We need a stringer, the machine that solders solar half cells into strings. It's for module factories fitting out new lines, and I expect to sell 120 a year. Someone loads cells by hand at one end. Strings leave at the other, sunny side down, on the machine's centre line and 940 mm above the floor, where the customer's lay-up conveyor takes over. The half cells are 182 x 91 mm and 0.2 mm thick, with ten busbars 18 mm apart. Solder-coated round copper wires, 0.3 mm thick, run from the front of each cell to the back of the next, 24 cells to a string with 2 mm gaps. The solder melts at 183 to 190 °C, and the flux is water-based no-clean.

I want at least 5,000 half cells an hour, placed within 0.3 mm, and strings below 70 °C when they leave the heat. Cells are brittle, so catch bad ones before soldering and keep bad strings apart. Nobody should have to reload cells more often than every six minutes, and the wire must last an eight-hour shift. Cells 210 mm wide are coming, so leave room for them. An emergency stop mustn't drop a string, and hand distances follow EN ISO 13855.

With doors shut and everything that sticks out, it gets 9.5 m by 3.6 m of floor, 3 m of height and 7.5 t. It has to travel in sections no longer than 5.5 m. The plant gives 380 V three-phase with 45 kW at peak, 6 bar air on G1/2, 8 L/min of water at 20 to 25 °C and DN150 extraction overhead. We build special machines, with our own frame, sheet-metal and machining shops. There'll be no casting or injection-moulding tools, and drives and controls are bought in.

**Design reasoning**

**Why two lanes**

5,000 half cells an hour is one every 0.72 s. Each cell needs ten fresh wires drawn over it. The gripper that draws them travels about 250 mm out and 250 mm back, which takes 0.5 s at 1 m/s before any acceleration. One lane would have about 0.2 s left to grip, form, cut and lay. Two lanes get 1.44 s each, and I design for 1.2 s. End to end they would far overrun 9.5 m, so they lie side by side as mirror images, 1,360 mm apart, each served from its own side.

Each lane runs one way along the machine: cells in, inspection, soldering, cutting, turning. The magazine holds two stacks of 200, so a lane runs for 400 x 1.2 s = 8 min. A lift keeps the top cells just under the magazine's rim. A cup would have to be pressed on to the stack to seal, so a double-ended arm lifts two cells at a time with Bernoulli pads, which don't need that. It lays them on a backlit table under a camera. A bought four-axis robot then places good cells singly and drops bad ones in a box. Its 14 mm cups sit midway between wires 18 mm apart.

**Ten soft wires, held until the solder sets**

The wires come off motor-driven spools with sprung dancers, pass 14 mm deep through pumped flux and under a warm-air dryer, and enter slots 0.6 mm wide. A clamp and the gripper stretch them by 2 mm over about 200 mm, or 1 %, to straighten them. Ten wires have 0.71 mm² of copper, so at a yield stress of about 100 MPa this takes 71 N. The puller gives 360 N. The 20 mm cylinders press with 188 N at 6 bar, so the polyurethane pads and the steel under them need a combined friction coefficient of 0.38. Cutting takes about 0.71 x 160 = 114 N, so the same cylinder works the shears.

A die forms the step between the front of one cell and the back of the next. The gripper lays the wires and holds them until the next cell pins their tails.

During soldering, something must press every wire. A fixed presser would scrub them at each 93 mm step, and one that travels and returns must let go to go back. I use a stainless rod belt that moves with the cells. Its 1.6 mm rods at 7.75 mm leave 79 % open to four 2 kW infrared lamps, and it presses for about two more steps after them. Heating the silicon alone from 120 to 245 °C takes 7.7 g x 0.75 J/gK x 125 K = 0.7 kJ a cell, or 0.6 kW. On 380 V mains the 235 V lamps get 219 V and give about 7 kW, which leaves room for belt, rods and extraction losses.

Underneath, a perforated PTFE-glass belt is held down by vacuum over seven aluminium hotplates. Each plate has one screw and 2 mm to its neighbour, and grows 184 x 23e-6 x 160 = 0.7 mm. The conveyor's sides are fixed at the drive end and slide under shoulder screws at the other. A water-cooled plate follows.

**Turning a string 2.25 m long**

The robot leaves a 32 mm gap between strings, and a second shear cuts there. An outfeed belt carries the string into an open bay, where a suction beam turns it over. Its sponge strip is 16 mm wide and runs between the two middle wires, with 0.85 mm to spare on each side.

Each lane finishes a string every 29 s, so one overhead beam can serve both. Its worst trip, from the rear lane to the reject tray and back, takes four lifts of 1.0 s and two traverses of 2.1 s, or 8.3 s plus acceleration, against 14.4 s available. Good strings go to a middle belt, rejects to the tray. The overhead beam is a 40 x 3 mm aluminium tube with 1,075 mm overhangs. Under 0.013 N/mm its tips sag 0.3 mm (wL⁴/8EI), which the 20 mm sponge takes up.

**A frame that splits behind the soldering belt**

One frame would be too long to travel. I split it at 4,915 mm, between the soldering belt and the string shear. Four M10 screws hold the joint. Two dowels align it, one in a hole and one in a slot, so that they don't fight over their pitch.

The frames are sawn S235 tube, welded, and drilled where position matters after welding. The deck bearers have walls of at least 8 mm for the decks' M8 screws. Machining the whole weldment flat would be awkward, so bolted steel decks, 20 mm thick and 12 mm in the bay, are milled on a portal machine and carry the mechanisms. They weigh about 2.2 t, which is the price of having flat datums. Their top is at 870 mm, which puts the belts at 940 mm.

At 120 machines a year, laser cutting and folding suit the DC01 skins and doors. Their corners are notched for the brake, and doors over 1,500 mm tall get a 3 mm bend radius. Conveyor sides, beds and hotplates are milled 6061. Shear blades and anvils are hardened D2. The shear bridges are nitrided 42CrMo4, so that their guide grooves keep the blade's clearance. Flux trays are thermoformed polypropylene with 4° draft. Robots, screw axes, gearmotors, cylinders, belts, lamps, cameras and switchgear are bought.

**Hands and stops**

Light curtains close the hatch, both sides of the bay and the outlet. A fixed partition, 15 mm above the belts, separates the bay from the string shears. An emergency stop vents the working air. The suction ejectors and the wire clamps are fed from ahead of the dump valve through a check valve, so they keep holding.

**Order of assembly**

Weld and coat the frames, fit castors, bolt on the decks and join the modules. Bench-built soldering tables go in first, then pressing belts, wire tooling, flux baths and spools, then cell feeds, robots and lamp heads. Outfeed belts, string shears, partition, turning beams and transfer follow, then electrics, doors, roof and pendant. Cables and hoses come last.

**Check against the brief**

- Output: to be tested. 1.2 s gives 6,000 an hour while running. Every 480 s there are about 16 s of magazine travel, half of it out and half in, and the reloading, which stops the feeds and robots of both lanes. 5,000 an hour leaves about 80 s for changing both magazines. The robot is the tightest part: two 98° swings at 400°/s and 473 mm of quill travel at 1,100 mm/s take 0.92 s before acceleration.
- Placement within 0.3 mm: to be tested. About 75 mm of one step is a weak spot, because the wires' front halves lie free there before the rods reach them, held only by their pinned tails.
- Solder joints: to be tested. I estimate 245 °C under the lamps, against a melting range of 183 to 190 °C. The solder must also fall below 183 °C in the 2.4 s before the rods lift. That has to be worked out before release, and the rod belt lengthened if it doesn't.
- Below 70 °C: to be tested. I estimate 60 °C, with 4 kW going into 6 L/min of water, which warms by 10 K. The 8 L/min supply covers that.
- Reloading: met, every 8 min, if both magazines are changed together. Changed in turn, they call someone every 4 min.
- Wire: met. 4 kg at 0.63 g/m is about 6,300 m, or 35,000 cells at 180 mm each, which lasts 11.7 h.
- Bad cells and strings: cells are sorted by camera before soldering, and strings after it, just beyond the string shear. Detection is to be tested.
- 210 mm cells: partly met. The soldering and outfeed belts are 236 mm wide and tool openings 232 mm. Magazines, grippers and wire tooling for them are still to be designed, and the 190 mm wire rollers and 200 mm rod belt limit how far out the wires can lie. Before release, both must be widened, and the wire dryer with them, to take in the new cells' outermost busbars, whose places the buyer has to give.
- Stop without dropping a string: to be tested. It relies on plant air staying on, so the buyer must say whether the plant's own emergency stop cuts it. If so, the holding line needs a reservoir.
- EN ISO 13855: missed at the reject tray, and the stopping time is to be tested. Over the reject tray the transfer beam is 160 mm behind the curtain, so everything must stop within 160 / 2,000 = 80 ms. The cells it carries reach to 89 mm, and the coming 210 mm cells to 75 mm, so a hand can meet their edges before they stop. Before release, the front curtain must move 160 - 75 = 85 mm further out. That puts it outside the skin, on brackets that clear the hinges of the door beside it and close the gap behind it. The model still has the front curtain in its old place, and the wire rollers, rod belt and wire dryer at their old widths. The distances at the other curtains must be worked out too, with the coarser resolution that a blanked beam gives the outlet's. Reaching into the bay also makes the lanes wait.
- Space: met. It measures 8.54 m over hoppers and stop button, 3.2 m with the console turned sideways, and 2.62 m to the light towers.
- Mass: 6.0 t estimated, to be weighed. A sixth more would still pass. Fourteen castors rated at 1,500 kg carry 7.5 t even if only half of them bear.
- Sections: met, the longer one being just under 5 m. Lines across the joint must be disconnected, and the string shear comes off because it overhangs the joint.
- Supply: peak power isn't shown yet. The ratings add up to 40 kW of the 45 kW, but servos draw up to three times theirs as they accelerate, so their highest overlap in the cycle must be calculated. The 230 V devices need a neutral, which the buyer has to confirm. A plant pressure of 6 bar leaves nothing for losses on the way to the cylinders, so the wire clamps' grip is to be tested, and their cylinders enlarged if the wires slip. Air enters on G1/2, and each lane has a DN150 spigot on the roof. A single plant duct needs a branch piece to join them, which isn't in the model yet.
- Hand-over: height, centre line and side are met. The middle belt ends 90 mm inside the end wall with the curtain beyond it, so the string must bridge a gap to the next conveyor. That needs a trial.

design.py (build123d, millimetres) builds the pieces and their assembly, and ends with product, the parts list, where each made piece names the folder of its shop programs. Its other words: bodies: what moves as one, the first standing still; joins: how the copies of a body hold; joints: a tree, each at 0 in the pose drawn; stops: copies that meet at the end of a range; couples: gears, screws, belts and cables; cables: drawn only; order: each copy with the way it comes from, and how far; show: about six seconds of the product at work; yearly: how many are made in a year; spec: the ratings, loads, sizes and flows of such a product; drives: what moves each axis; tools: tool points with their payload; fills: oil, gas, sand, potting or vacuum in a vessel, not drawn; tolerances: datums, sizes and fits that matter, by piece. Part 1 of 9:

FILE: design.py
"""Two-lane solar cell tabber-stringer: x runs from the loading end to the string outlet, the front is -y."""

import functools
import itertools
import math
from collections import defaultdict
from contextlib import contextmanager
from dataclasses import dataclass, replace

from build123d import *


# ---- Sizes: body and frames ----
LENGTH, HALF = 8450, 1200  # HALF: centre plane to the skin; the rear side mirrors the front
SPLIT = 4915  # joint between the enclosed module and the open bay
BASE_Z, FLOOR_Z, SILL_Z, DECK_Z, HEAD_Z, BOW_Z, ROOF_Z = 150, 230, 820, 870, 1988, 2108, 2160
SKIN, SHEET, DOOR_SHEET, GAP = 20, 2, 1.5, 3  # depth of the skin before the frame, sheet gauges, door gap
LONG_BEND, LONG_BEND_R = 1500, 3  # longer sheets are folded on the long brake, whose punch has this radius
TUBE, WALL, CORNER, POST, MULLION, JAMB, PLINTH_H = 80, 4, 90, 100, 50, 30, 60
M5_WALL, M6_WALL, M8_WALL, M10_WALL = 5, 6, 8, 10  # of tubes that are tapped: one diameter of thread
INNER = HALF - SKIN - TUBE  # inside faces of the long rails
RAIL_Y = INNER + TUBE / 2
DECK_T, BAY_DECK_T = 20, 12
DECK_BOLT_PITCH, FEED_BOLT_PITCH, JOINT_PITCH, ROOF_SCREW_PITCH = 2100, 980, (1800, 1700), 1600  # JOINT_PITCH: in the base and under the deck
DOWEL, DOWEL_PITCH, EYE_BOLT, EYE_IN = (10, 20), 1400, 16, 200  # module joint's dowels; tapped holes for lifting the decks
DOWEL_SEAT, DOWEL_SLOT = DOWEL[0] + 0.05, 16  # the front dowel enters a hole, the rear one a level slot
BEARER_Z = DECK_Z - DECK_T - TUBE / 2
POST_X = (1060, SPLIT - POST / 2)
MAIN_MULLION_X, BAY_MULLION_X = (2414, 3511), (5880, 6702)
END_POST_X, END_POST_W = 8390, 120
MAIN_BEARER_X = (POST_X[0], *MAIN_MULLION_X, SPLIT - TUBE / 2)
BAY_BEARER_X = (SPLIT + TUBE / 2, *BAY_MULLION_X, 7500, END_POST_X - TUBE)
CONTROLLER_X, BLOWER_X = 1600, 4100
MAIN_CROSS_X, BAY_CROSS_X = (POST_X[0], CONTROLLER_X, 2960, BLOWER_X, SPLIT - TUBE / 2), (SPLIT + TUBE / 2, 6720)  # base cross rails
MAIN_ROOF_PANELS, BAY_ROOF_PANELS, ROOF_HALF = 3, 2, 1060
MAIN_ROOF_L, BAY_ROOF_L = (SPLIT - CORNER) // MAIN_ROOF_PANELS, (LENGTH - CORNER - SPLIT) // BAY_ROOF_PANELS
MAIN_BOW_X = (CORNER + TUBE / 2, CORNER + MAIN_ROOF_L, CORNER + 2 * MAIN_ROOF_L, CORNER + 3 * MAIN_ROOF_L - TUBE / 2)
BAY_BOW_X = (SPLIT + TUBE / 2, SPLIT + BAY_ROOF_L, SPLIT + 2 * BAY_ROOF_L - TUBE / 2)
MAIN_RIB_X = [(near + far) / 2 for near, far in zip(MAIN_BOW_X, MAIN_BOW_X[1:])]  # ribs halve the roof panels' spans
EAVE, EAVE_R, BAY_HEAD_Z, BAY_X = 50, 20, 1740, 5392  # slope of the roof edge and its bends; top and left edge of the bay opening
HEADER_R, PLINTH_R, PLINTH_GUSSET_T = 50, 100, 15
CAP_FOOT_X, CAP_TOP_X, CAP_Z = 7975, 8072, 1730
CASTOR_X, JACK_X, CASTOR_Y = (120, 1620, 3230, 4810, 5030, 6720, 8330), (330, 2410, 4590, 5180), 1130
PAD_T, CASTOR_WHEEL, CASTOR_TRAIL, CASTOR_STEM, CASTOR_FOOT, CASTOR_FOOT_X = 20, 100, 64, 16, 84, 18
CASTOR_H = BASE_Z - PAD_T
HATCH_HALF, HATCH_TOP = 530, 1342  # magazine hatch in the loading end
CHEEK_L, CHEEK_H, CHEEK_Z = 180, 500, 1165
OUTLET_HALF, OUTLET_TOP, UPRIGHT_Y = 495, 1370, 775  # string outlet in the far end
END_CLEAR, END_LAP, END_SCREW_PITCH = HALF - CORNER - END_POST_W, 50, 400
OUTLET_LAP, OUTLET_TAB = 34, (60, 15)  # an outlet pane laps the rail above it, and its tab stands in a notch of the end panel
END_PANE_Z = OUTLET_TOP + OUTLET_LAP + GAP
CURTAIN, CURTAIN_END, CURTAIN_PEG, CURTAIN_Y, OUTLET_CURTAIN_X = (26, 20), 12, 5, 1135, 8407  # light curtains; their screw and peg from their ends
BAY_CURTAIN_L, OUTLET_CURTAIN_L, HATCH_CURTAIN_L = (top - DECK_Z - 2 * GAP for top in (BAY_HEAD_Z, OUTLET_TOP, HATCH_TOP))
PARTITION_FOOT, PARTITION_SLOT, PARTITION_SILL = 10, 85, 40  # above the deck: its legs' ends, and its stiff sill over the conveyors; that sill's depth
PARTITION_TAB, PARTITION_TAB_Z, PARTITION_RIM = (200, 60), (260, 960), 20

# ---- Sizes: doors and panes ----
PANE_T, PANE_LAP, WINDOW_R = 4, 15, 18
TALL_W, TALL_Z, TALL_DEEP = 455.5, BASE_Z + PLINTH_H + GAP, 18
TALL_WINDOWS, TALL_WINDOW_W = ((316, 744), (879, 1858)), 296
TALL_HINGE_Z, HINGE_L, HINGE_D, HINGE_OUT = (475, 1096, 1793), 100, 12, 6.5
HANDLE_Z, HANDLE_IN, HANDLE_OUT, HANDLE_D, LONG_HANDLE, SHORT_HANDLE = 1095, 42, 32, 14, 344, 174
END_DOOR_W, END_WINDOW_W = HALF - CORNER - HATCH_HALF - TUBE - 2 * GAP, 276
HATCH_DOOR_W = HATCH_HALF - 1.5 * GAP
HATCH_WINDOW, HATCH_HINGE_Z, HATCH_HANDLE_Z = (1471, 1902), (1432, 1830), 1654
SCRAP_TOP, SCRAP_WINDOW, SCRAP_WINDOW_AT = 800, 210, (-40, 152)
HOPPER_W, HOPPER_DEEP, HOPPER_H, HOPPER_SLOPE, HOPPER_AT = 330, 50, 196, 60, (14, -152)
LOW_GAP, TOP_GAP, LOW_DEEP, LOW_SWING = 3, 4, 16, 110  # gaps under and over a lower door
LOW_H, SCRAP_H = (top - FLOOR_Z - LOW_GAP - TOP_GAP for top in (SILL_Z, SCRAP_TOP))
DOOR_LIP, STILE = 14, (50, 5, 55)  # a left leaf's lip lies between the right leaf and the lock stile: width, thickness, feet
LATCH_GRIP = LOW_DEEP + DOOR_SHEET + STILE[1]  # the tongue turns behind the stile
PIVOT_IN, PIVOT_D, PIVOT_FOOT, PIVOT_KEY, PIVOT_SOCKET = 8, 6, 16, 3, 3.06
PIVOT_PLAY = (0.2, 3)  # of a rod in the sill, and in a deck that lies on the sill
WIDE_DOOR, MID_DOOR, SMALL_DOOR, SINGLE_DOOR = 620, 519, 450.5, 766
VENT, VENT_CUT, FAN, LATCH_IN, LATCH_CUT = 216, 177, (120, 55), 76, (36, 130)
POCKET, POCKET_UP, POCKET_DEEP = (220, 206), 95, 60
END_PANEL_X, SOCKET_Z, SOCKET, SOCKET_CUT = 7976, 633, (110, 124), 80
SOCKET_X = (END_PANEL_X + LENGTH - CORNER) / 2
REAR_PANEL_X = ((BAY_MULLION_X[1] + MULLION / 2 + GAP, LENGTH - CORNER - GAP), (SPLIT + GAP, BAY_MULLION_X[1] - MULLION / 2 - GAP))
LOUVRE, LOUVRE_PITCH, LOUVRES, TONGUE_SLOT = (VENT - 20, 6), 13, 15, (6, 130, 2.5)
TONGUE_AT = (LATCH_GRIP + 2 - POST / 2, LOW_GAP + LOW_H / 2)
NARROW_W, NARROW_WINDOW, NARROW_HINGE_Z = BAY_X - SPLIT - GAP, (258, 808), (1030, 1830)
PULL, PULL_CUT, PULL_R, PULL_IN = (54, 100), (40, 86), 4, 62
SLIDE_X = (POST_X[0] + POST / 2, SPLIT - POST - JAMB)  # opening of the sliding doors
SLIDE_W, SLIDE_PANE_T, SLIDE_RAIL, SLIDE_STILE, SLIDE_T = 932, 6, 62, 24, 12
TRACK_W, TRACK_H, TRACK_FLOOR, TRACK_PITCH, STOP_L = 44, 24, 16, 22, 6
HEAD_TRACK_FLOOR, LIFT_OUT = 4, 10  # room over a sliding door, for the frame's tolerance and for lifting it out of the sill's groove
GLAZING, TRACK_SCREW_PITCH, TRACK_FLANGE, TRACK_GROOVE = 15, 1700, (24, 4), SLIDE_T + 0.6
LINER_T, LINER_PLAY, LINER_GROWTH = 3, 0.6, 16  # the doors glide on it
CATCH_DEEP = 40  # door catches and interlocks have their stud in the middle of this depth
SLIDE_H = HEAD_Z - DECK_Z - TRACK_FLOOR - HEAD_TRACK_FLOOR - LIFT_OUT
SLOT, SLOT_PITCH, SLOT_COUNT = (104, 9), (146, 62.5), (5, 15)

# ---- Sizes: pendant and roof fittings ----
PENDANT_RAIL_X, PENDANT_Y, PENDANT_BED = (980, 4830), -1120, (70, 20)
CARRIAGE_X, CARRIAGE, BLOCK_PITCH, BLOCK_L, BLOCK_H = 1415, (250, 120, 20), 147, 102.6, 35
RAIL_STOP_L, PENDANT_SCREW_PITCH, WIDE_RAIL, RAIL_ROWS, BLOCK_HOLES = 30, 480, (69, 19), 40, (50, 76)
FOOT_X, ARM_REACH, ARM_TUBE, ARM_CORNER, ELBOW_L, ARM_Z = 1374, 570, 60, 12, 80, 2362
CONSOLE, CONSOLE_Z, CONSOLE_PLATE = (460, 460, 110), 1474, 3
SCREEN, SCREEN_UP = (400, 308), 32
BUTTON_UP, STOP_AT, BUTTON_HOLE = -169, (188, -156), 22.3
STOP_BOX, STOP_BOX_NIPPLE = (68, 52), (16, 12)  # further stop buttons stand on the decks, at the hatch and at both sides of the bay
STOP_BOXES = (("feed deck", 150, -490), ("bay deck", 5490, -1040), ("bay deck", 5490, 1040))
END_STOP_Y, ISOLATOR_Y, END_CONTROLS_Z = -350, -850, 680  # stop button and main switch in the end panel
BUTTONS = (("Black button", -173), ("Black button", -130), ("Green button", -73), ("Red button", -27), ("Green button", 19), ("Black button", 110))
TOWER_AT, TOWER_BASE, TOWER_POLE, TOWER_D, TOWER_LAMP, TOWER_BUSH = ((712, -1110), (712, 485)), (76, 104), 146, 50, 71, 14
LOOP_AT, LOOP_R, LOOP_LINK = (4810, -1000), 80, 36
EXHAUST_D, EXHAUST_H = 150, 112  # DN150
REDUCER = (80, 50)  # cone and hose neck under the roof

# ---- Sizes: the work, and the two lanes; heights from here on are above the deck, and all of it is ----
CELL, CELL_T, CELL_PITCH, STRING_CELLS, STACK_H = (91, 182), 0.2, 93, 24, 40  # half cells, 200 to a stack; other sizes take other magazines, grippers and combs
WIRES, WIRE_PITCH, WIRE_D = 10, 18, 0.3
GROWING_CELLS, STRING_GAP, STRING_LEAD = 20, 32, 12  # a string's first cell is laid this gap behind the last of the string before, on a longer wire; the shear cuts in that gap
STRING_T = CELL_T + WIRE_D
LANE_Y, FEED_Y, WORK_Z = 680, 300, 70  # soldering lanes, cell feeds, top of the belts
CUP_D, CUP_H = 14, 21  # a cup seals between two wires
STRIP_W, STRIP_T, STRIP_PRESS, STRIP_HOLE, ORIFICE = 16, 20, 1.3, 8, 0.8  # the foam on a suction beam seals on the bare cell, between the two middle wires
RIBBON_L = 180  # of a cut wire: over one cell and under the next
STRIP_HOLES = [((k + 0.5 - STRING_CELLS) * CELL_PITCH / 2, 0) for k in range(2 * STRING_CELLS)]  # two on every cell

# ---- Sizes: bought axes and gearmotors ----
GEARMOTOR_SQ, GEARMOTOR_HOLES, GEARMOTOR_SPIGOT, GEARMOTOR_FLANGE, GEARBOX_L = 60, 49.5, 50, 6, 98  # holes on a circle of 70
SHAFT_D, SHAFT_L, KEY_W, KEY_TOP, KEYWAY_TOP, KEYWAY_L, SERVO_L, SPIGOT_PLAY = 16, 37, 5, 10, 10.3, 34, 136, 0.04
BEARING_BORE, BEARING_D, BEARING_W, BEARING_SHOULDER = 25, 52, 15, 31  # 6205
SHAFT_SEAT, HOUSING_SEAT, SLIDING_SEAT = BEARING_BORE + 0.015, BEARING_D - 0.02, BEARING_D + 0.02  # m5, N7, H7
HOUSING_SHOULDER, SPIGOT_RECESS = 46, 3.2
AXIS_END, AXIS_BRACKET = 20, 50  # bearing blocks and coupling housing of a screw axis


@dataclass(frozen=True)
class ScrewAxis:
    """A ball screw axis that is bought with its guide and servo motor."""

    name: str
    stroke: int
    screw: int
    lead: int
    speed: int
    brake: bool
    width: int = 86
    centre: int = 34
    top: int = 72
    table: int = 100
    motor: int = 60
    watts: int = 400

    @property
    def run(self):
        return self.stroke + self.table

    @property
    def motor_length(self):
        return self.motor + 40 + 36 * self.brake

    @property
    def thrust(self):
        """Newtons at the rated power and 3,000 rpm, at an efficiency of 0.9."""
        return round(0.9 * self.watts / (self.lead * 0.05))

    @property
    def sold_as(self):
        return (f"ball screw axis {self.width}, screw {self.screw} x {self.lead}, stroke {self.stroke}, fixed and floating bearing, limit switches, "
                f"AC servo motor {self.watts} W 3000 rpm, absolute encoder" + f", brake {self.watts / (100 * math.pi):.1f} N m" * self.brake)


LIFT_AXIS = ScrewAxis("Lift", 100, 16, 10, 250, True)
PULLER_AXIS = ScrewAxis("Puller", 260, 20, 20, 1000, False)
HOIST_AXIS = ScrewAxis("Hoist", 850, 20, 20, 800, True)
TRAVERSE_AXIS = ScrewAxis("Traverse", 1300, 25, 25, 600, True, width=135, centre=46, top=95, table=160, motor=80, watts=750)


@dataclass(frozen=True)
class DragChain:
    """Outside width and height of a link, its pitch, and the height over both runs."""

    width: int
    link: int
    pitch: int
    height: int

    def sold_as(self, axis):
        return f"drag chain {self.width} x {self.link}, R {(self.height - self.link) // 2}, with end brackets, for a stroke of {axis.stroke}"


SMALL_CHAIN, LARGE_CHAIN = DragChain(36, 14, 20, 140), DragChain(48, 24, 30, 186)  # ten diameters of radius for tubes of 6 and cables of 8
CHAIN_WALL, CHAIN_NECK, TOW_FOOT = 2.5, 50, (18, 4)  # CHAIN_NECK: end link to bend; TOW_FOOT: a small chain's towing screw beyond its end link, and its grip

# ---- Sizes: conveyors ----
BELT_W, BELT_T, ROLLER_D, ROLLER_W, AXLE_D, MOTOR_AXLE_D = 236, 0.5, 60, 249, 12, 17
BELT_GUIDE, BELT_GROOVE = (4, 2), (5, 2.5)  # each belt tracks by a strip under its middle, in a groove
BED_W, BED_T, BED_CLEAR, BED_TOP = 250, 12, 42, WORK_Z - BELT_T  # BED_CLEAR: from a roller's axis to the bed
ROLLER_Z = BED_TOP - ROLLER_D / 2
SIDE_T, SIDE_H, SIDE_TAIL, SIDE_NOSE, GUIDE_H = 20, 68, 32, 40, 84
SIDE_Y, AXLE_END, TENSION_SLOT = (BED_W + SIDE_T) / 2, BED_W / 2 + SIDE_T + 14, (32, AXLE_D + 0.1)
ROLLER_END = BED_W / 2 + BEARING_W
TAKE_UP, AXLE_HOLE = (-10, 20), AXLE_D + 0.2  # an outfeed conveyor's motor roller is set to the belt's length in slots, before the idler tensions it
TAKE_UP_SLOT = (TAKE_UP[1] - TAKE_UP[0] + AXLE_HOLE, AXLE_HOLE)
NIP_GAP, NIP_EAR = 3.5, 15  # from the belt to its finger guard; the guard's ears round the axle
FOOT_IN, BED_SCREW_IN = 230, 400  # screws of a conveyor's side, from its rollers
FEED_X, SOLDER_X, OUTFEED_X = (480, 2110), (2925, 4868), (5010, 8200)  # idler and drive roller
DISCHARGE_X = 5140  # idler of a third outfeed conveyor on the centre line, which takes good strings to the outlet
FEED_BELT_W = 50
FEED_BELT_Y = (BELT_W - FEED_BELT_W) / 2

# ---- Sizes: cell feed, vision and robots ----
LIFT_X, PICK_R = 1990, 195
PICK_X, VISION_X = LIFT_X + PICK_R, LIFT_X + 2 * PICK_R
MAGAZINE, MAGAZINE_TAB, MAGAZINE_RUN = (190, 248, 61), 80, 460
STACK_PITCH, STACK_Z, DIVIDER, BUMPER_H, CARD = 94, 128, (16, 28), 14, (178, 150)  # STACK_Z: the lift holds the top cell here, within the guides
MAGAZINE_STOP, MAGAZINE_STOP_Z, KNIFE_L, KNIFE_SCREWS, KNIFE_JET = (6, 32), 76.5, 180, 166, 32
PHOTOCELL_AT, PHOTOCELL_OUT = (LIFT_X + 70, 76), 26  # it sees the magazine's end wall pass, and the belt creeps on to the stop
LIFT_PAD, LIFT_PLAY, PUSHER, HANGER = (120, 94, 10), 6, (20, 36), (100, 20, 260)
PAD_GROOVE = (PUSHER[0] + 0.4, 2)  # keeps the pad square on its pusher
PICK_Z, PICK_PAD, PICK_ARM_T, PICK_COLUMN_D, PICK_SCREWS = 131, (60, 17), 8, 46, 36  # PICK_Z: top of the guides and the backlight
PICK_FOOT, PICK_BORE, PICK_SPIGOT, PICK_PORT = 5, 22, (26, 4), (14, 105)  # column: above the gearbox, hollow, register for the arm, way in for the air tubes
PUSHER_L = PICK_Z - LIFT_AXIS.stroke - LIFT_PAD[2] + DECK_T + HANGER[2] - AXIS_END
PICK_STOP, PICK_PIN = (31, 7, 8), (6, 20)  # recess in the deck for the column's stop pin: radius, reach past the centre, depth
PICK_ARM_Z, STACK_RISE = PICK_Z + 1.5 + PICK_PAD[1], STACK_Z - WORK_Z - 2 * SHEET - STACK_H
BACKLIGHT, STAND_FOOT, STAND_T = (200, 240, 30), 30, 3
CAMERA, CAMERA_Z, CAMERA_BAR = 56, 810, (12, 60)
CAMERA_RAIL_X = VISION_X - CAMERA / 2 - CAMERA_BAR[0] - TUBE / 2
REJECT_AT, REJECT_BOX = (2610, -300), (220, 240, 80)
ROBOT_AT, ROBOT_LINKS, ROBOT_SWING, ROBOT_STROKE = (2830, -200), (325, 275), (132, 145), 150
PEDESTAL, PEDESTAL_WINDOW, ROBOT_FOOT, ROBOT_BOLTS, ROBOT_BACK = (180, 210, 60), (110, 130, 16), 15, (156, 150), 25
SHOULDER_Z, ELBOW_Z, FLANGE_Z, FLANGE_T = 190, 250, 190, 12  # above the robot's foot
ROBOT_HEAD, ROBOT_EDGE = 180, 12
GRIPPER, GRIPPER_CUPS, FLANGE_SCREWS = (80, 132, 9), (56, 6 * WIRE_PITCH), 22.27  # for one half cell; flange to ISO 9409-1-31.5-4-M5
GRIPPER_BAY, GRIPPER_WAIST, GRIPPER_CHANNEL, GRIPPER_COVER = (28, 60, 10), 52, (6, 2), 1

# ---- Sizes: ribbon feed ----
SPOOL_WALL_X, SPOOL_WALL_Z, SPOOL_WALL_T = (22, 1020), (290, 1960), 15  # heights above the floor
SIGHT_SLOT, SIGHT_PITCH, SIGHT_AT = (30, 72, 11), 88, (348, 1100)  # the spools are seen through them from the hatch
SPOOL_D, SPOOL_W, SPOOL_FLANGE, SPOOL_BORE, SPOOL_OUT, WOUND_D = 160, 100, 7, 20, 62, 132
PAY_OFF_CASE, PAY_OFF_STUD, PAY_OFF_NOSE, MANDREL_D, DRIVE_PIN = (90, 50), 16, (30, 5), 19.9, (22, 6, 8)  # DRIVE_PIN: radius, diameter, length
LOCK_NUT, MANDREL_ROOT, TONGUE, BARB = (24, 8), 16, (7, 1.5), 0.6  # TONGUE: from the mandrel's axis to its spring tongues, and the slits behind them
STUD_THREAD, STUD_FOOT_L, STUD_FLATS, STUD_HEAD, ROLLER_HUB, GUIDE_GROOVE = 12, 15, 24, 6, 32, 2
SPOOL_COLUMNS, SPOOL_STEP = ((350, 430), (750, 480)), (-25, 300)  # lowest spool of each column; step to the next; each dancer has room for a full turn
SPOOLS = [(x + k * SPOOL_STEP[0], z + k * SPOOL_STEP[1]) for x, z in SPOOL_COLUMNS for k in range(WIRES // 2)]
DANCER_L, DANCER_BAR, DANCER_SWING, PULLEY_D = 180, (12, 3), 30, 30  # swinging each way, a dancer stores 250 of wire
TOP_ROLLERS, GUIDE_D, GUIDE_L, GUIDE_OUT, STUD_D = ((570, 1900), (915, 1860)), 50, 190, 25, 20
STUD_L, ROLLER_PLAY, GROOVE_ROOT_R = GUIDE_OUT + GUIDE_L + 1, (0.3, 0.2), 0.5  # play in the bore, and at the hub
FLUX_TRAY, FLUX_X, FLUX_DIP_Z, FLUX_EXIT_X, FLUX_PLATE = (300, 220, 52), 1350, 70, 1600, (420, 20, 115)
FLUX_WALL, DRIP_WALL, FLUX_DRAFT, FLUX_LITRES = 2.7, 3.4, 4, 2.35  # both trays are formed from sheet of 4
DIP_D, FLUX_TRAY_X, FLUX_LEVEL, STANDPIPE_X, STANDPIPE = 80, FLUX_X + 35, 44, FLUX_X - 80, (22, 15)  # the wires dip 14 under the overflow
STANDPIPE_WAYS, FLUX_PUMP, FLUX_PUMP_Y = ((-3.5, 10), (6, 4)), (200, 160, 300), -430  # overflow and feed: place and bore
DRYER, DRYER_AT, DRYER_SHANK, DRIP_TRAY, DRIP_TRAY_LAP = (120, 30), (1710, 99), 16, (1000, 220, 16), 2  # the drip tray starts under the flux tray's rim
RIBBON_Z, TOOL_BASE, WIRE_SLOT = 74, (110, 300, 30), (0.6, 2.5, 0.2)  # WIRE_SLOT, in comb and shear anvil: width, depth, radius
COMB, COMB_X, STRETCH_X, STRETCH, SHEAR_X = (20, 230, 80), 2750, 2655, 50, 2865
WIRE_STRETCH = 2  # the puller draws the wires by 1 % against the shut clamp, which straightens them
DIE_X = SHEAR_X + STRETCH + WIRE_STRETCH - RIBBON_L / 2  # then the die forms the step in the middle
SLIDE_TABLE = (124, 62)
BRIDGE, BRIDGE_OPEN, BRIDGE_SCREWS, SPOT_FACE = (36, 300, 50), (232, 30), 282, 1
JAW, JAW_R, JAW_GAP, JAW_THREAD, CUT_STROKE = (14, 264, 20), 4.5, 8, (8, 12), 10
JAW_PAD, BLADE_PLAY, OIL_HOLE = (12, 176, 2), 0.04, 3
GRIP_STROKE = JAW_GAP - JAW_PAD[2]
BLADE, BLADE_DROP, BLADE_BEVEL, STEP_CLEAR, SHEAR_RELIEF, JAW_PLAY, TENON_PLAY = (3, 6), 2, 30, 0.5, 0.5, (0.08, 0.4), 0.2
KEYWAY, TENON_H = (-0.05, 4.95, 5), 2  # an anvil's groove from x to x, and its depth: its near wall is the shear's edge, and the bridge's tenons are pushed against it
KEYWAY_END, CLAMP_FLANGE, SHEAR_WING, WING_NOTCH, ROOT_R = BRIDGE_OPEN[0] / 2 - 2, 16, (44, 6), (40, 40, 6.5), 2
QUENCH_R, GROUND_ROOT_R = 0.5, 0.8  # inside corners of what is hardened; at the foot of a ground wall
TENON_SEAT = (KEYWAY[1] - KEYWAY[0], BRIDGE[1] / 2 + 4 - KEYWAY_END, TENON_H + 0.5, 2.2)  # width, length, depth, radius
CYLINDER, CYLINDER_TUBE, CYLINDER_NOSE, CYLINDER_PORT = (27, 78), 21.3, (22, 20), 8  # round cylinder 20 x 10, ISO 6432
ANVIL_H = RIBBON_Z - TOOL_BASE[2]
SHEAR_ANVIL_H, RIBBON_RELIEF = ANVIL_H + WIRE_SLOT[1], WIRE_SLOT[1] + STRING_T + SHEAR_RELIEF
PULLER_X, PULLER_Y, PULLER_CHAIN_Y = SHEAR_X + STRETCH - JAW_PAD[0] / 2, -250, -320
SOLE_T, LIP_T, LIP_X, LIP_W = 10, 1.5, (-9, 8), 184  # the wires are gripped on a thin lip, so that they are let go just above the cell
TAIL_COMB, TAIL_COMB_Z, FUNNEL = (70, 200, 1), WORK_Z + 0.1, (8, 55, 8, 0.8)  # FUNNEL: where it starts and where it has narrowed, and its width at both places

# ---- Sizes: soldering ----
HOTPLATES, HOT_PITCH, HOT_T, BOARD_T, VACUUM_BED_T, HEATER_D = 7, 2 * CELL_PITCH, 20, 8, 25, 10
HOT_PORT, HOT_SCREW, BELT_HOLES_Y = -50, 50, 54  # from a hotplate's middle
HEATER_Z, HEATER_GLAND = 9, (12, 12, 14, 27)  # thread, its length, flats, head
SIDE_NOTCH, LEDGE = (20, 48, 8), 3  # heaters and water pass freely through notches in the sides: width, floor, radius; the bed lies in grooves this deep
SHOULDER_SCREW, FOOT_SLOT, FOOT_POCKET, FOOT_OUT = (8, 20), (14, 8.2), (24, 19.9, 14.5), 3  # a side's sliding foot; FOOT_POCKET: length, floor, depth
WATER_TUBE, WATER_PASSES, WATER_PITCH, WATER_TURN_Y, WATER_BEND, WATER_TAIL_Y, WATER_Z = (10, 1), 4, 140, 95, 30, 170, 5.1
WATER_GROOVE = WATER_TUBE[0] + 0.06
VACUUM_PORT, VACUUM_BORE, VACUUM_PORT_X, VACUUM_PORT_Z, ELBOW_OUT, ELBOW_TAIL = 32, 25, 1325, 33, 35, 45
HOT_L = HOTPLATES * HOT_PITCH
SOLDER_BED_L = SOLDER_X[1] - SOLDER_X[0] - 2 * BED_CLEAR
HEATER_X, COOLING_X = [(k + 0.5) * HOT_PITCH for k in range(HOTPLATES)], (HOT_L + SOLDER_BED_L) / 2
WATER_X = [WATER_PITCH * (k - (WATER_PASSES - 1) / 2) for k in range(WATER_PASSES)]
VACUUM_BED_Z = BED_TOP - HOT_T - BOARD_T - VACUUM_BED_T / 2
CHANNEL, SUCTION_GROOVE, GROOVE_END, SUCTION_HOLE, BOARD_HOLE = (SOLDER_BED_L - 40, 24, 14, 11), (7, 2, 2.5), 7, 6, 8  # vacuum ways in the bed, the plates and the board
CROSS_CHANNEL = (VACUUM_PORT, BED_W, 21)  # joins the two channels, and is open to the port
CROSS_CHANNEL_Y = BELT_HOLES_Y + CHANNEL[1] / 4 - BED_W / 2
LAYDOWN_X = SOLDER_X[0] + BED_CLEAR + CELL_PITCH / 2
LAMP_X = SOLDER_X[0] + BED_CLEAR + 3 * HOT_PITCH - CELL_PITCH // 3  # over hotplates 3 and 4; its middle stays over a cell while a string's gap passes
LAMPS, LAMP_L, LAMP_CAP, LAMP_Z, REFLECTOR_T, REFLECTOR_DEEP = 4, 355, 14, 14, 1, 40
HOUSING, HOLDER, THERMAL_BREAK = (400, 360, 54), (390, 22, 28), (100, 86, 4)
HOLDER_Y = HOUSING[1] / 2 - SHEET - HOLDER[1] / 2
HEAD_PLATE, HEAD_ARM_T, HEAD_ARM_H, HEAD_DUCT, HEAD_DUCT_H = (112, 8, 130), 3, (24, 90), 80, 50  # HEAD_ARM_H: at its tip and its root
LAMP_BOX, LAMP_BOX_X, LAMP_BUSH, LAMP_LEAD_SLOT, PYROMETER, PYROMETER_Y = (64, 104, 36), -CELL_PITCH, 30, 6, (14, 22), -4 * WIRE_PITCH
POLE_PITCH, POLE_ROWS, POLE_Z = 14, 72, 14  # two rows of poles face each other in the lamps' terminal box
PRESS_X, PRESS_W, PRESS_ROD, PRESS_LINK, PRESS_RAMP = (3212, 3900), 200, (1.6, 7.75), (4, 2), (15, 0.3)  # pressing belt; PRESS_RAMP: it sags on to the wires within this length
NOSE_D, PRESS_FLANGE, PRESS_HUB, PRESS_PLATE_Y, PRESS_PLATE_H, PRESS_TAIL, NOSE_SLOT = 30, (2, 3), 46, 152, (106, 140), 19, (22, 3)
PRESS_Z = WORK_Z + STRING_T + PRESS_ROD[0] / 2
NOSE_Z, DRUM_Z = (PRESS_Z + PRESS_RAMP[1] + (PRESS_LINK[1] + diameter) / 2 for diameter in (NOSE_D, ROLLER_D))
PRESS_BARREL, DRUM_END = PRESS_W / 2 + 1, PRESS_PLATE_Y + BEARING_W
HEAD_LOW_Z, CUT_OUT_X = 130, CELL_PITCH  # the head works here, over the pressing belt, and is raised for service
HEAD_EARTH_Z = 25  # the head's earthing bolt, above the housing
COLUMN, COLUMN_FOOT = (100, 25, 415), (160, 90, 15)

# ---- Sizes: unloading ----
STRING_SHEAR_X, STRING_X = LAYDOWN_X + GROWING_CELLS * CELL_PITCH + (CELL[0] + STRING_GAP) / 2, 6875
CUT_STRING_X = LAYDOWN_X + (GROWING_CELLS + (STRING_CELLS - 3) / 2) * CELL_PITCH + CELL[0] + STRING_GAP
BEAM, BEAM_WALL, BEAM_L = 40, 3, 2450
FLIP_R, FLIP_Z, CRANK_T, CRANK_HUB, STUB_COLLAR = 185, WORK_Z + STRING_T, 20, 46, 20
BEAM_Y = LANE_Y - 2 * FLIP_R  # where the turned strings wait
CRANK_PITCH, CRANK_EAR, CRANK_SLIT, PINCH_Y = 1300, (33, 12), 1.5, 25.5  # the cranks hold the beam where it bends least; CRANK_EAR: reach and half height
FLIP_BLOCK, STUB_HEXAGON, STUB_PLAY, STUB_LEAD = (72, 110, SIDE_T), 26, 0.1, 3
STUB_STEPS = (SIDE_T - BEARING_W, SIDE_T, SIDE_T + STUB_COLLAR, SIDE_T + STUB_COLLAR + CRANK_T)  # from the gearbox's flange
TRAY, TRAY_Y, TRAY_Z, HAND_HOLE, HAND_HOLE_X, REST_TAB = (2480, 250, 30), -955, 58, (36, 90, 17), 1180, (52, 14)  # for rejected strings
TRAVERSE_X, BEAM_ANGLE, TRANSFER_PLATE_T = 7020, (300, 150, 120, 12), 20
HOIST_PICK, TRAVERSE_SPARE = HOIST_AXIS.stroke - 25, 15  # the rest of both strokes takes up the welded frame's tolerance
BAY_RIB_X = (sum(BAY_BOW_X[:2]) / 2, (TRAVERSE_X + BAY_BOW_X[2]) / 2)
HOIST_TOP_Z, TRANSFER_COLUMN_Z, TRANSFER_COLUMN, HOIST_CHAIN_X = 1074, 110, (-110, 50), -75  # the column's flanks and its chain, from the hoist's axis
TRANSFER_PLATE_Z = BOW_Z - TRAVERSE_AXIS.top - TRANSFER_PLATE_T - DECK_Z
TROUGH, TROUGH_X, TROUGH_Z, TOW_ARM = (70, 66, 3), 6715, HEAD_Z - 25, (60, 3)  # TROUGH_Z: top of its floor, above the shop floor
FITTING_L, FITTING_IN = 18, 50

# ---- Sizes: electrics and air; heights above the floor ----
PANEL_Z, PANEL_H, PANEL_DEEP, PANEL_T, PANEL_FRONT = 505, 480, 380, 3, 30  # mounting panels, from the skin
PANEL_SHIM, PANEL_SCREWS = (40, 440, 4), 400  # the shim is picked to suit the welded opening
LANE_PANEL_W, POWER_PANEL_W = (ends[1] - ends[0] - MULLION - PANEL_SHIM[2] for ends in (MAIN_MULLION_X, BAY_MULLION_X))
DIN_RAIL, LONG_RAIL, SHORT_RAIL, DEVICE_GAP, ROW_UP = (35, 7.5, 1), 1000, 560, 5, 130  # top-hat rail, EN 60715
DUCT, SHORT_DUCT, DUCT_SLOT, DUCT_PITCH = (60, 100, 2), 700, 6, 25  # between a panel's two rows
DEVICES = {  # width along the rail, height, depth, terminals on each shoulder
    "Circuit breaker": (54, 85, 70, 3), "Contactor": (55, 114, 130, 3), "Terminal row": (125, 52, 45, 15), "Safety relay": (22.5, 100, 115, 3),
    "Curtain relay": (45, 100, 115, 6),
    "Control supply": (85, 125, 128, 5), "Roller supply": (85, 125, 128, 5), "Controller": (130, 100, 75, 11), "Remote station": (160, 100, 75, 17),
    "Lamp controller": (140, 130, 150, 9), "Hotplate controller": (120, 110, 110, 8), "Valve island": (190, 110, 70, 23)}
BOARD, BOARD_R, BOARD_UP, BOARD_LEDGE, CARRIER_WALL = (72, 100, 1.6), 1, 16, 2, 1.8  # wire-break board; its underside above the panel
BOARD_TERMINALS = {"supply": (-27, 44.5), "outputs": (3.25, 44.5), "inputs": (1.5, -44.5)}
SERVO_DRIVE, DRIVE_HOLES, PLUG_PITCH, DRIVE_W = (168, 195), 156, 26, {"Eight-axis servo drive": 230, "Two-axis servo drive": 85}
ISOLATOR, ISOLATOR_HOLES, ISOLATOR_PLATE, ISOLATOR_SHAFT = (76, 130, 70), (56, 56), (76, 5), 12
ROBOT_CONTROLLER, VISION_COMPUTER, CONTROLLER_Y = (380, 350, 180), (430, 450, 177), 800
BLOWER_Y, BLOWER_D, BLOWER_AXIS, BLOWER_FEET, BLOWER_PORTS = -400, 286, 154, 225, (145, 115, 46)  # ports: from the feet, apart, up
AIR_AT, AIR_BRACKET, AIR_Z, AIR_UNIT_L, AIR_OFF, G_HALF = (4400, 900), (160, 60, 380), 540, 238, 50, (20.96, 1.814)  # G1/2, ISO 228
AIR_MODULE_PITCH, AIR_COIL_UP, AIR_BRANCH = 84, 90, (24, 70)  # AIR_BRANCH: the check valve of the holding air
WATER_AT, WATER_WAYS, WATER_HEAD = (4550, 0), (8, 18), (52, 45)  # cooling water connector in the floor; WATER_WAYS: bore and pitch
TRUNK_Y, TRUNK_W, TRUNK_RIM, TRUNK_EAR, TRUNK_FLOOR_Z = 660, 200, 22, 60, 718  # a cable tray under each lane
TRUNK_Z, CEILING_Z = 757, BOW_Z - 20  # lines cross between the trays and the deck bearers, and between the head rails and the roof bows
UNDER_PANEL_Z, BEHIND_PANEL_Y, RISER_X = 247, 788, POST_X[0] - POST / 2  # RISER_X: lines rise behind the first post, where the deck ends
LEAD, MAINS_GLAND, DECK_OPENING, EARTH_Y, EARTH_LUG = 60, 40, 40, -480, 22  # LEAD: straight out of a port
GROMMET_D, GROMMET_RIM, GROMMET_RING, GROMMET_PAIR = 60, (68, 4), (22, 12), 15  # GROMMET_RING: radius and count of its small holes; two large ones lie within
LANE_GROMMETS = {"tooling": (2690, -475), "table": (3420, -865), "column": (3370, -400), "outfeed": (5100, -400), "outlet": (8210, -300)}
COMMON_GROMMETS = {"feed": (2100, 0), "riser": (5035, -1055)}
MAINS_CABLE, POWER_CABLE, SERVO_CABLE = (26, "black rubber", 104), (12, "black rubber", 48), (8, "#e07820 rubber", 32)  # diameter, finish, bend radius
CONTROL_CABLE, SENSOR_LEAD, HEATER_CABLE = (6, "#77797c rubber", 24), (4, "black rubber", 20), (4, "#b04a30 rubber", 16)
EARTH_WIRE, PANEL_WIRE, LAMP_LEAD = (6, "#8ab820 plastic", 24), (2, "#1c3c90 plastic", 8), (3, "#e8e4d8 rubber", 9)
AIR_INLET, AIR_HOSE, AIR_TUBE, FINE_TUBE = ((size, "#2878c8 plastic", 10 * size) for size in (16, 10, 6, 4))
VACUUM_HOSE, EXHAUST_HOSE = (VACUUM_PORT, "#77797c rubber", 10 * VACUUM_PORT), (HEAD_DUCT, "aluminium", 760)
FLUX_HOSES = [(size, "#d8d6cc plastic", 10 * size) for _, size in STANDPIPE_WAYS]
WATER_HOSE = (WATER_TUBE[0], "#2c7a54 plastic", 10 * WATER_TUBE[0])

# ---- Sizes: fasteners ----
PITCH = {4: 0.7, 5: 0.8, 6: 1, 8: 1.25, 10: 1.5, 12: 1.75, 16: 2, 22: 1.5, 32: 1.5, 40: 1.5}
FINE_PITCH = {8: 1, 12: 1}
DRILLED, CHAMFERED, REAMED, TAPPED, FINE = "drilled", "chamfered", "reamed", "tapped", "tapped fine"  # kinds of hole
LEAD_IN, THREAD_LEAD, CABLE_CHAMFER = 0.6, 1.2, 1
CLEARANCE = {4: 4.5, 5: 5.5, 6: 6.6, 8: 9, 10: 11, 12: 13.5}
WIDE = {5: 6}  # holes for cap screws that lie metres apart
OVERSIZE = {4: 5, 5: 7}  # holes of long pieces that are lined up at assembly, or grow more than what carries them
CAP_HEAD = {4: 7, 5: 8.5, 6: 10, 8: 13, 10: 16, 12: 18}
KEY_SIZE = {4: 3, 5: 4, 6: 5, 8: 6, 10: 8, 12: 10}

UP, DOWN, RIGHT, LEFT, BACK, FRONT = (0, 0, 1), (0, 0, -1), (1, 0, 0), (-1, 0, 0), (0, 1, 0), (0, -1, 0)
CUT = Mode.SUBTRACT
TRAVEL = 150  # usual way of a piece into its place
WHITE, BLUE, SMOKED, DARK_SMOKED = "white paint", "#0478b0 paint", "#8a8c8e clear", "#48494a clear"
STEEL, PANEL, ALU, PROFILE, STAINLESS = "mild steel S235", "steel DC01", "aluminium 6061-T6", "aluminium 6063-T6", "stainless steel 304"
TOOL_STEEL, JAW_STEEL, GALVANISED = "tool steel D2", "alloy steel 42CrMo4", "galvanised steel DX51D"

PIECES, SYMMETRY = {}, {}
PLACES, SCREW_HOLES, BODIES = defaultdict(list), defaultdict(set), defaultdict(list, frame=[])
JOINS, JOINTS, STOPS, COUPLES, DRIVES, TOOLS, CABLES, FILLS, ORDER = ([] for _ in range(9))
BENCHES = [ORDER]


# ---- Features ----
def block(x0, x1, y0, y1, z0, z1, mode=Mode.ADD):
    with Locations(((x0 + x1) / 2, (y0 + y1) / 2, (z0 + z1) / 2)):
        Box(abs(x1 - x0), abs(y1 - y0), abs(z1 - z0), mode=mode)


def pad(width, height, start, end, radius=0, at=((0, 0),), plane=Plane.XY, mode=Mode.ADD):
    """Rectangles about the places on a plane, extruded from start to end along its normal."""
    with BuildSketch(plane.offset(start), mode=Mode.PRIVATE) as sketch:
        with Locations(*at):
            RectangleRounded(width, height, radius) if radius else Rectangle(width, height)
    extrude(sketch.sketch, end - start, dir=plane.z_dir, mode=mode)


def boss(diameter, start, end, at=((0, 0),), plane=Plane.XY, mode=Mode.ADD):
    """Circles about the places on a plane, extruded from start to end along its normal."""
    with BuildSketch(plane.offset(start), mode=Mode.PRIVATE) as sketch:
        with Locations(*at):
            Circle(diameter / 2)
    extrude(sketch.sketch, end - start, dir=plane.z_dir, mode=mode)


def hexagon(flats, start, end, mode=Mode.ADD):
    with BuildSketch(Plane.XY.offset(start), mode=Mode.PRIVATE) as sketch:
        RegularPolygon(flats / 2, 6, major_radius=False)
    extrude(sketch.sketch, end - start, dir=UP, mode=mode)


def outline(corners, plane):
    """A sketch through corners (u, v) or (u, v, fillet radius)."""
    with BuildSketch(plane, mode=Mode.PRIVATE) as sketch:
        with BuildLine():
            Polyline(*[c[:2] for c in corners], close=True)
        make_face()
        for u, v, radius in (c for c in corners if len(c) == 3):
            fillet(sketch.vertices().sort_by_distance((u, v, 0))[0], radius)
    return sketch.sketch


def prism(corners, start, end, plane=Plane.XY, mode=Mode.ADD):
    extrude(outline(corners, plane.offset(start)), end - start, dir=plane.z_dir, mode=mode)


def turned(corners, mode=Mode.ADD):
    """A profile of (radius, z) revolved about z."""
    revolve(outline(corners, Plane.XZ), Axis.Z, mode=mode)


def lead_in(diameter, plane=Plane.XY, at=(0, 0), level=0, size=LEAD_IN):
    """A chamfer on the mouth of a bore that opens along the plane's normal."""
    with Locations(plane.offset(level - size / 2) * Pos(*at)):
        Cone(diameter / 2 - size, diameter / 2 + 2 * size, 3 * size, mode=CUT)


def folded(line, thickness, start, end, plane=Plane.XY):
    """Bent sheet of one section; the metal lies left of the line, and a bend's inside radius is one thickness unless its corner gives another."""
    points = [Vector(*corner[:2]) for corner in line]
    ways = [(b - a).normalized() for a, b in zip(points, points[1:])]
    lefts = [Vector(-w.Y, w.X) for w in ways]
    near, far = [line[0]], [tuple(points[0] + lefts[0] * thickness)[:2]]
    for corner, point, a, b in zip(line[1:], points[1:], lefts, lefts[1:]):
        other, turns_left, radius = point + (a + b) * (thickness / (1 + a.dot(b))), a.cross(b).Z > 0, (*corner, thickness)[2]
        near.append((point.X, point.Y, radius + thickness * turns_left))
        far.append((other.X, other.Y, radius + thickness * (not turns_left)))
    prism([*near, line[-1], tuple(points[-1] + lefts[-1] * thickness)[:2], *far[::-1]], start, end, plane)


def pan(width, height, depth, thickness, lip=0):
    """A sheet with its face on z = 0 and four flanges folded to -z; the corners are notched. The flange at +x may end in a lip that is folded outward."""
    r = LONG_BEND_R if max(width, height) > LONG_BEND else thickness
    x, y, relief = width / 2, height / 2, r + thickness + 0.5
    folded([(x + lip, -depth)] * bool(lip) + [(x, -depth), (x, 0, r), (-x, 0, r), (-x, -depth)], thickness, relief - y, y - relief, Plane.XZ)
    folded([(y, -depth), (y, 0, r), (-y, 0, r), (-y, -depth)], thickness, relief - x, x - relief, Plane.YZ)


def box_tube(width, height, wall, start, end, plane=Plane.XY):
    """Cold-formed; a wall over 5 is hot-finished, with tighter corners."""
    radius = (2 if wall <= 5 else 1.5) * wall
    pad(width, height, start, end, radius, plane=plane)
    pad(width - 2 * wall, height - 2 * wall, start, end, radius - wall, plane=plane, mode=CUT)


def snap_body(width, height, depth, sheet, radius=0):
    """The part of a panel fitting that passes through its cut-out, with a barb behind the sheet on two sides."""
    pad(width - 0.2, height - 0.2, -depth, 0, radius)
    pad(width - 3.2, height - 3.2, -depth, 0, radius / 2, mode=CUT)
    for hand in (-1, 1):
        root = hand * (width / 2 - 0.1)
        prism([(root, -sheet), (root + hand * 0.6, -sheet), (root, -sheet - 2)], -height / 4, height / 4, Plane.XZ)


def grid(pitch_u, pitch_v, count_u=2, count_v=2, about=(0, 0)):
    return [(about[0] + (i - (count_u - 1) / 2) * pitch_u, about[1] + (k - (count_v - 1) / 2) * pitch_v) for i in range(count_u) for k in range(count_v)]


def thread(size, start, end, male=True, kind=TAPPED):
    return {"male": male, "d": size, "pitch": (FINE_PITCH if kind == FINE else PITCH)[size], "from": list(start), "to": list(end)}


def piece(name, entry, symmetry):
    """Lists a piece, and gives it as its last feature the holes of the screws that Datum.screws() puts through or into it.

    symmetry is the piece's own axis that can be reversed without changing it, so that it serves on both sides of the machine.
    """
    PIECES[name], SYMMETRY[name] = entry, symmetry

    def with_holes(build):
        @functools.cache
        @functools.wraps(build)
        def make():
            blank = build()
            if not SCREW_HOLES[name]:
                return blank
            holes = [(d, depth, Plane(mouth, z_dir=along), kind) for d, depth, mouth, along, kind in sorted(SCREW_HOLES[name])]
            drills = [Solid.make_cylinder(d / 2, depth, plane) for d, depth, plane, _ in holes]
            drills += [Solid.make_cone(d / 2 + CABLE_CHAMFER, d / 2 - 1, CABLE_CHAMFER + 1, plane) for d, _, plane, kind in holes if kind == CHAMFERED]
            with BuildPart() as drilled:
                add(blank)
                add(drills, mode=CUT)
            return drilled.part
        return make
    return with_holes


def made(name, material, finish, symmetry="y", **more):
    return piece(name, {"folder": name.lower().replace(" ", "_").replace("-", "_"), "material": material, "finish": finish, **more}, symmetry)


def bought(name, sold_as, material, finish, grams, symmetry="y", **more):
    return piece(name, {"bought": sold_as, "material": material, "finish": finish, "grams": grams, **more}, symmetry)


def standard(name, designation):
    return piece(name, {"bought": designation}, "y")


def make_screw(standard, size, length):
    with BuildPart() as screw:
        boss(size, -length, 0)
        if standard == "ISO4762":
            boss(CAP_HEAD[size], 0, size)
            hexagon(KEY_SIZE[size], 0.45 * size, size, CUT)
        elif standard == "ISO7380":
            turned([(0, 0), (0.95 * size, 0), (0.95 * size, 0.1 * size), (0.75 * size, 0.37 * size), (0.4 * size, 0.55 * size), (0, 0.55 * size)])
            hexagon(0.62 * size, 0.22 * size, size, CUT)
        elif standard == "ISO4017":
            hexagon(CAP_HEAD[size], 0, 2 * size / 3)
        else:
            hexagon(size / 2, -size / 2, 0, CUT)
    return screw.part


@standard("Axle nut", "ISO4032 M12")
def make_axle_nut():
    with BuildPart() as part:
        hexagon(18, 0, 10.8)
        turned([(AXLE_D / 2, 0), (9, 0), (10.4, 1.1), (10.4, 9.7), (9, 10.8), (AXLE_D / 2, 10.8)], Mode.INTERSECT)
    return part.part


@bought("Shoulder screw", "shoulder screw ISO 7379 8 x 20, M6", "steel", "blackened steel", 14, threads=[thread(6, (0, 0, 0), (0, 0, -11))])
def make_shoulder_screw():
    diameter, length = SHOULDER_SCREW
    with BuildPart() as part:
        boss(6, -11, 0)
        boss(diameter, 0, length)
        boss(CAP_HEAD[diameter], length, length + 5.5)
        hexagon(4, length + 2, length + 5.5, CUT)
    return part.part


def dowel_pin(diameter, length):
    turned([(0, 0), (diameter / 2 - LEAD_IN, 0), (diameter / 2, LEAD_IN), (diameter / 2, length - LEAD_IN), (diameter / 2 - LEAD_IN, length), (0, length)])


@standard("Joint dowel", f"ISO2338 {DOWEL[0]}x{DOWEL[1]}")
def make_joint_dowel():
    with BuildPart() as part:
        dowel_pin(*DOWEL)
    return part.part


@standard("Magazine stop", f"ISO2338 {MAGAZINE_STOP[0]}x{MAGAZINE_STOP[1]}")
def make_magazine_stop():
    with BuildPart() as part:
        dowel_pin(*MAGAZINE_STOP)
    return part.part


@standard("Pick stop pin", f"ISO2338 {PICK_PIN[0]}x{PICK_PIN[1]}")
def make_pick_stop_pin():
    with BuildPart() as part:
        dowel_pin(*PICK_PIN)
    return part.part


# ---- Pieces: frames ----
@made("Main base rail", STEEL, WHITE)
def make_main_base_rail():
    with BuildPart() as part:
        box_tube(TUBE, TUBE, WALL, 0, SPLIT - CORNER, Plane.YZ)
    return part.part


@made("Bay base rail", STEEL, WHITE)
def make_bay_base_rail():
    with BuildPart() as part:
        box_tube(TUBE, TUBE, WALL, 0, LENGTH - CORNER - SPLIT, Plane.YZ)
    return part.part


@made("End rail", STEEL, WHITE)
def make_end_rail():
    with BuildPart() as part:
        box_tube(TUBE, TUBE, WALL, CORNER - HALF, HALF - CORNER, Plane.XZ)
    return part.part


@made("Cross rail", STEEL, WHITE)
def make_cross_rail():
    with BuildPart() as part:
        box_tube(TUBE, TUBE, WALL, -INNER, INNER, Plane.XZ)
    return part.part

@made("Blower rail", STEEL, WHITE)
def make_blower_rail():
    with BuildPart() as part:
        box_tube(TUBE, TUBE, M8_WALL, -INNER, INNER, Plane.XZ)
    return part.part


@made("Head rail", STEEL, WHITE)
def make_head_rail():
    with BuildPart() as part:
        box_tube(TUBE, TUBE, M6_WALL, -INNER, INNER, Plane.XZ)
    return part.part


@made("Deck bearer", STEEL, WHITE)
def make_deck_bearer():
    with BuildPart() as part:
        box_tube(TUBE, TUBE, M8_WALL, -INNER, INNER, Plane.XZ)
    return part.part


@made("Camera rail", STEEL, WHITE)
def make_camera_rail():
    with BuildPart() as part:
        box_tube(TUBE, TUBE, M6_WALL, -INNER, INNER, Plane.XZ)
    return part.part


@made("Transfer bridge", STEEL, WHITE)
def make_transfer_bridge():
    with BuildPart() as part:
        box_tube(150, ROOF_Z - SHEET - BOW_Z, 6, -RAIL_Y, RAIL_Y, Plane.XZ)
    return part.part


@made("Main joint rail", STEEL, WHITE)
def make_main_joint_rail():
    with BuildPart() as part:
        box_tube(TUBE, TUBE, M10_WALL, -INNER, INNER, Plane.XZ)
    return part.part


DOWEL_SLOT_AT = (DOWEL_PITCH / 2, BAY_DECK_T - DECK_T)


@made("Bay joint rail", STEEL, WHITE)
def make_bay_joint_rail():
    with BuildPart() as part:
        box_tube(TUBE, TUBE, M10_WALL, -INNER, INNER, Plane.XZ)
        pad(DOWEL_SLOT, DOWEL_SEAT, -TUBE / 2, 0, DOWEL[0] / 2, [DOWEL_SLOT_AT], Plane.YZ, CUT)
    return part.part


@made("Corner post", STEEL, BLUE)
def make_corner_post():
    with BuildPart() as part:
        box_tube(CORNER, CORNER, 5, 0, HEAD_Z - BASE_Z)
    return part.part


@made("Tall post", STEEL, WHITE)
def make_tall_post():
    with BuildPart() as part:
        box_tube(POST, POST, WALL, 0, HEAD_Z - FLOOR_Z)
    return part.part


@made("Mullion", STEEL, WHITE)
def make_mullion():
    with BuildPart() as part:
        box_tube(MULLION, POST, M6_WALL, 0, SILL_Z - FLOOR_Z)
    return part.part


@made("Latch mullion", STEEL, WHITE)
def make_latch_mullion():
    with BuildPart() as part:
        box_tube(MULLION, POST, M6_WALL, 0, SILL_Z - FLOOR_Z)
        pad(*TONGUE_SLOT[:2], -MULLION / 2, 0, TONGUE_SLOT[2], [TONGUE_AT], Plane.YZ, CUT)  # slot for the latch tongue
    return part.part


@made("Main sill rail", STEEL, WHITE, "z")
def make_main_sill_rail():
    with BuildPart() as part:
        box_tube(POST, DECK_Z - SILL_Z, WALL, 0, POST_X[1] - POST_X[0] - POST, Plane.YZ)
    return part.part


@made("Bay sill rail", STEEL, WHITE, "z")
def make_bay_sill_rail():
    with BuildPart() as part:
        box_tube(POST, DECK_Z - SILL_Z, WALL, 0, LENGTH - CORNER - SPLIT, Plane.YZ)
        block(END_POST_X - TUBE / 2 - SPLIT, LENGTH, CORNER - POST / 2, POST / 2, -POST, POST, CUT)  # notch for the end post
    return part.part


@made("Main top rail", STEEL, WHITE)
def make_main_top_rail():
    with BuildPart() as part:
        box_tube(TUBE, BOW_Z - HEAD_Z, M6_WALL, 0, SPLIT - SHEET, Plane.YZ)
    return part.part


@made("Bay top rail", STEEL, WHITE)
def make_bay_top_rail():
    with BuildPart() as part:
        box_tube(TUBE, BOW_Z - HEAD_Z, M6_WALL, 0, LENGTH - SHEET - SPLIT, Plane.YZ)
    return part.part


@made("Roof bow", STEEL, WHITE)
def make_roof_bow():
    with BuildPart() as part:
        box_tube(TUBE, ROOF_Z - SHEET - BOW_Z, M5_WALL, -RAIL_Y, RAIL_Y, Plane.XZ)
    return part.part


@made("Roof rib", STEEL, WHITE)
def make_roof_rib():
    with BuildPart() as part:
        box_tube(MULLION, ROOF_Z - SHEET - BOW_Z, SHEET, -RAIL_Y, RAIL_Y, Plane.XZ)
    return part.part


@made("Hatch post", STEEL, WHITE, "x")
def make_hatch_post():
    with BuildPart() as part:
        box_tube(TUBE, TUBE, M6_WALL, 0, HEAD_Z - FLOOR_Z)
    return part.part


@made("Spool wall post", STEEL, WHITE, "x")
def make_spool_wall_post():
    with BuildPart() as part:
        box_tube(TUBE, TUBE, M6_WALL, 0, HEAD_Z + TUBE - BASE_Z)
    return part.part


@made("Hatch sill", STEEL, WHITE)
def make_hatch_sill():
    with BuildPart() as part:
        pad(TUBE, DECK_Z - DECK_T - SCRAP_TOP, -HATCH_HALF, HATCH_HALF, plane=Plane.XZ)
    return part.part


@made("Bay leg", STEEL, WHITE)
def make_bay_leg():
    with BuildPart() as part:
        box_tube(TUBE, MULLION, WALL, 0, SILL_Z - FLOOR_Z)
    return part.part


@made("Bay post", STEEL, WHITE)
def make_bay_post():
    with BuildPart() as part:
        box_tube(TUBE, TUBE, M6_WALL, 0, HEAD_Z - DECK_Z)
    return part.part


@made("End post", STEEL, WHITE)
def make_end_post():
    with BuildPart() as part:
        box_tube(TUBE, END_POST_W, M5_WALL, 0, HEAD_Z - FLOOR_Z)
    return part.part
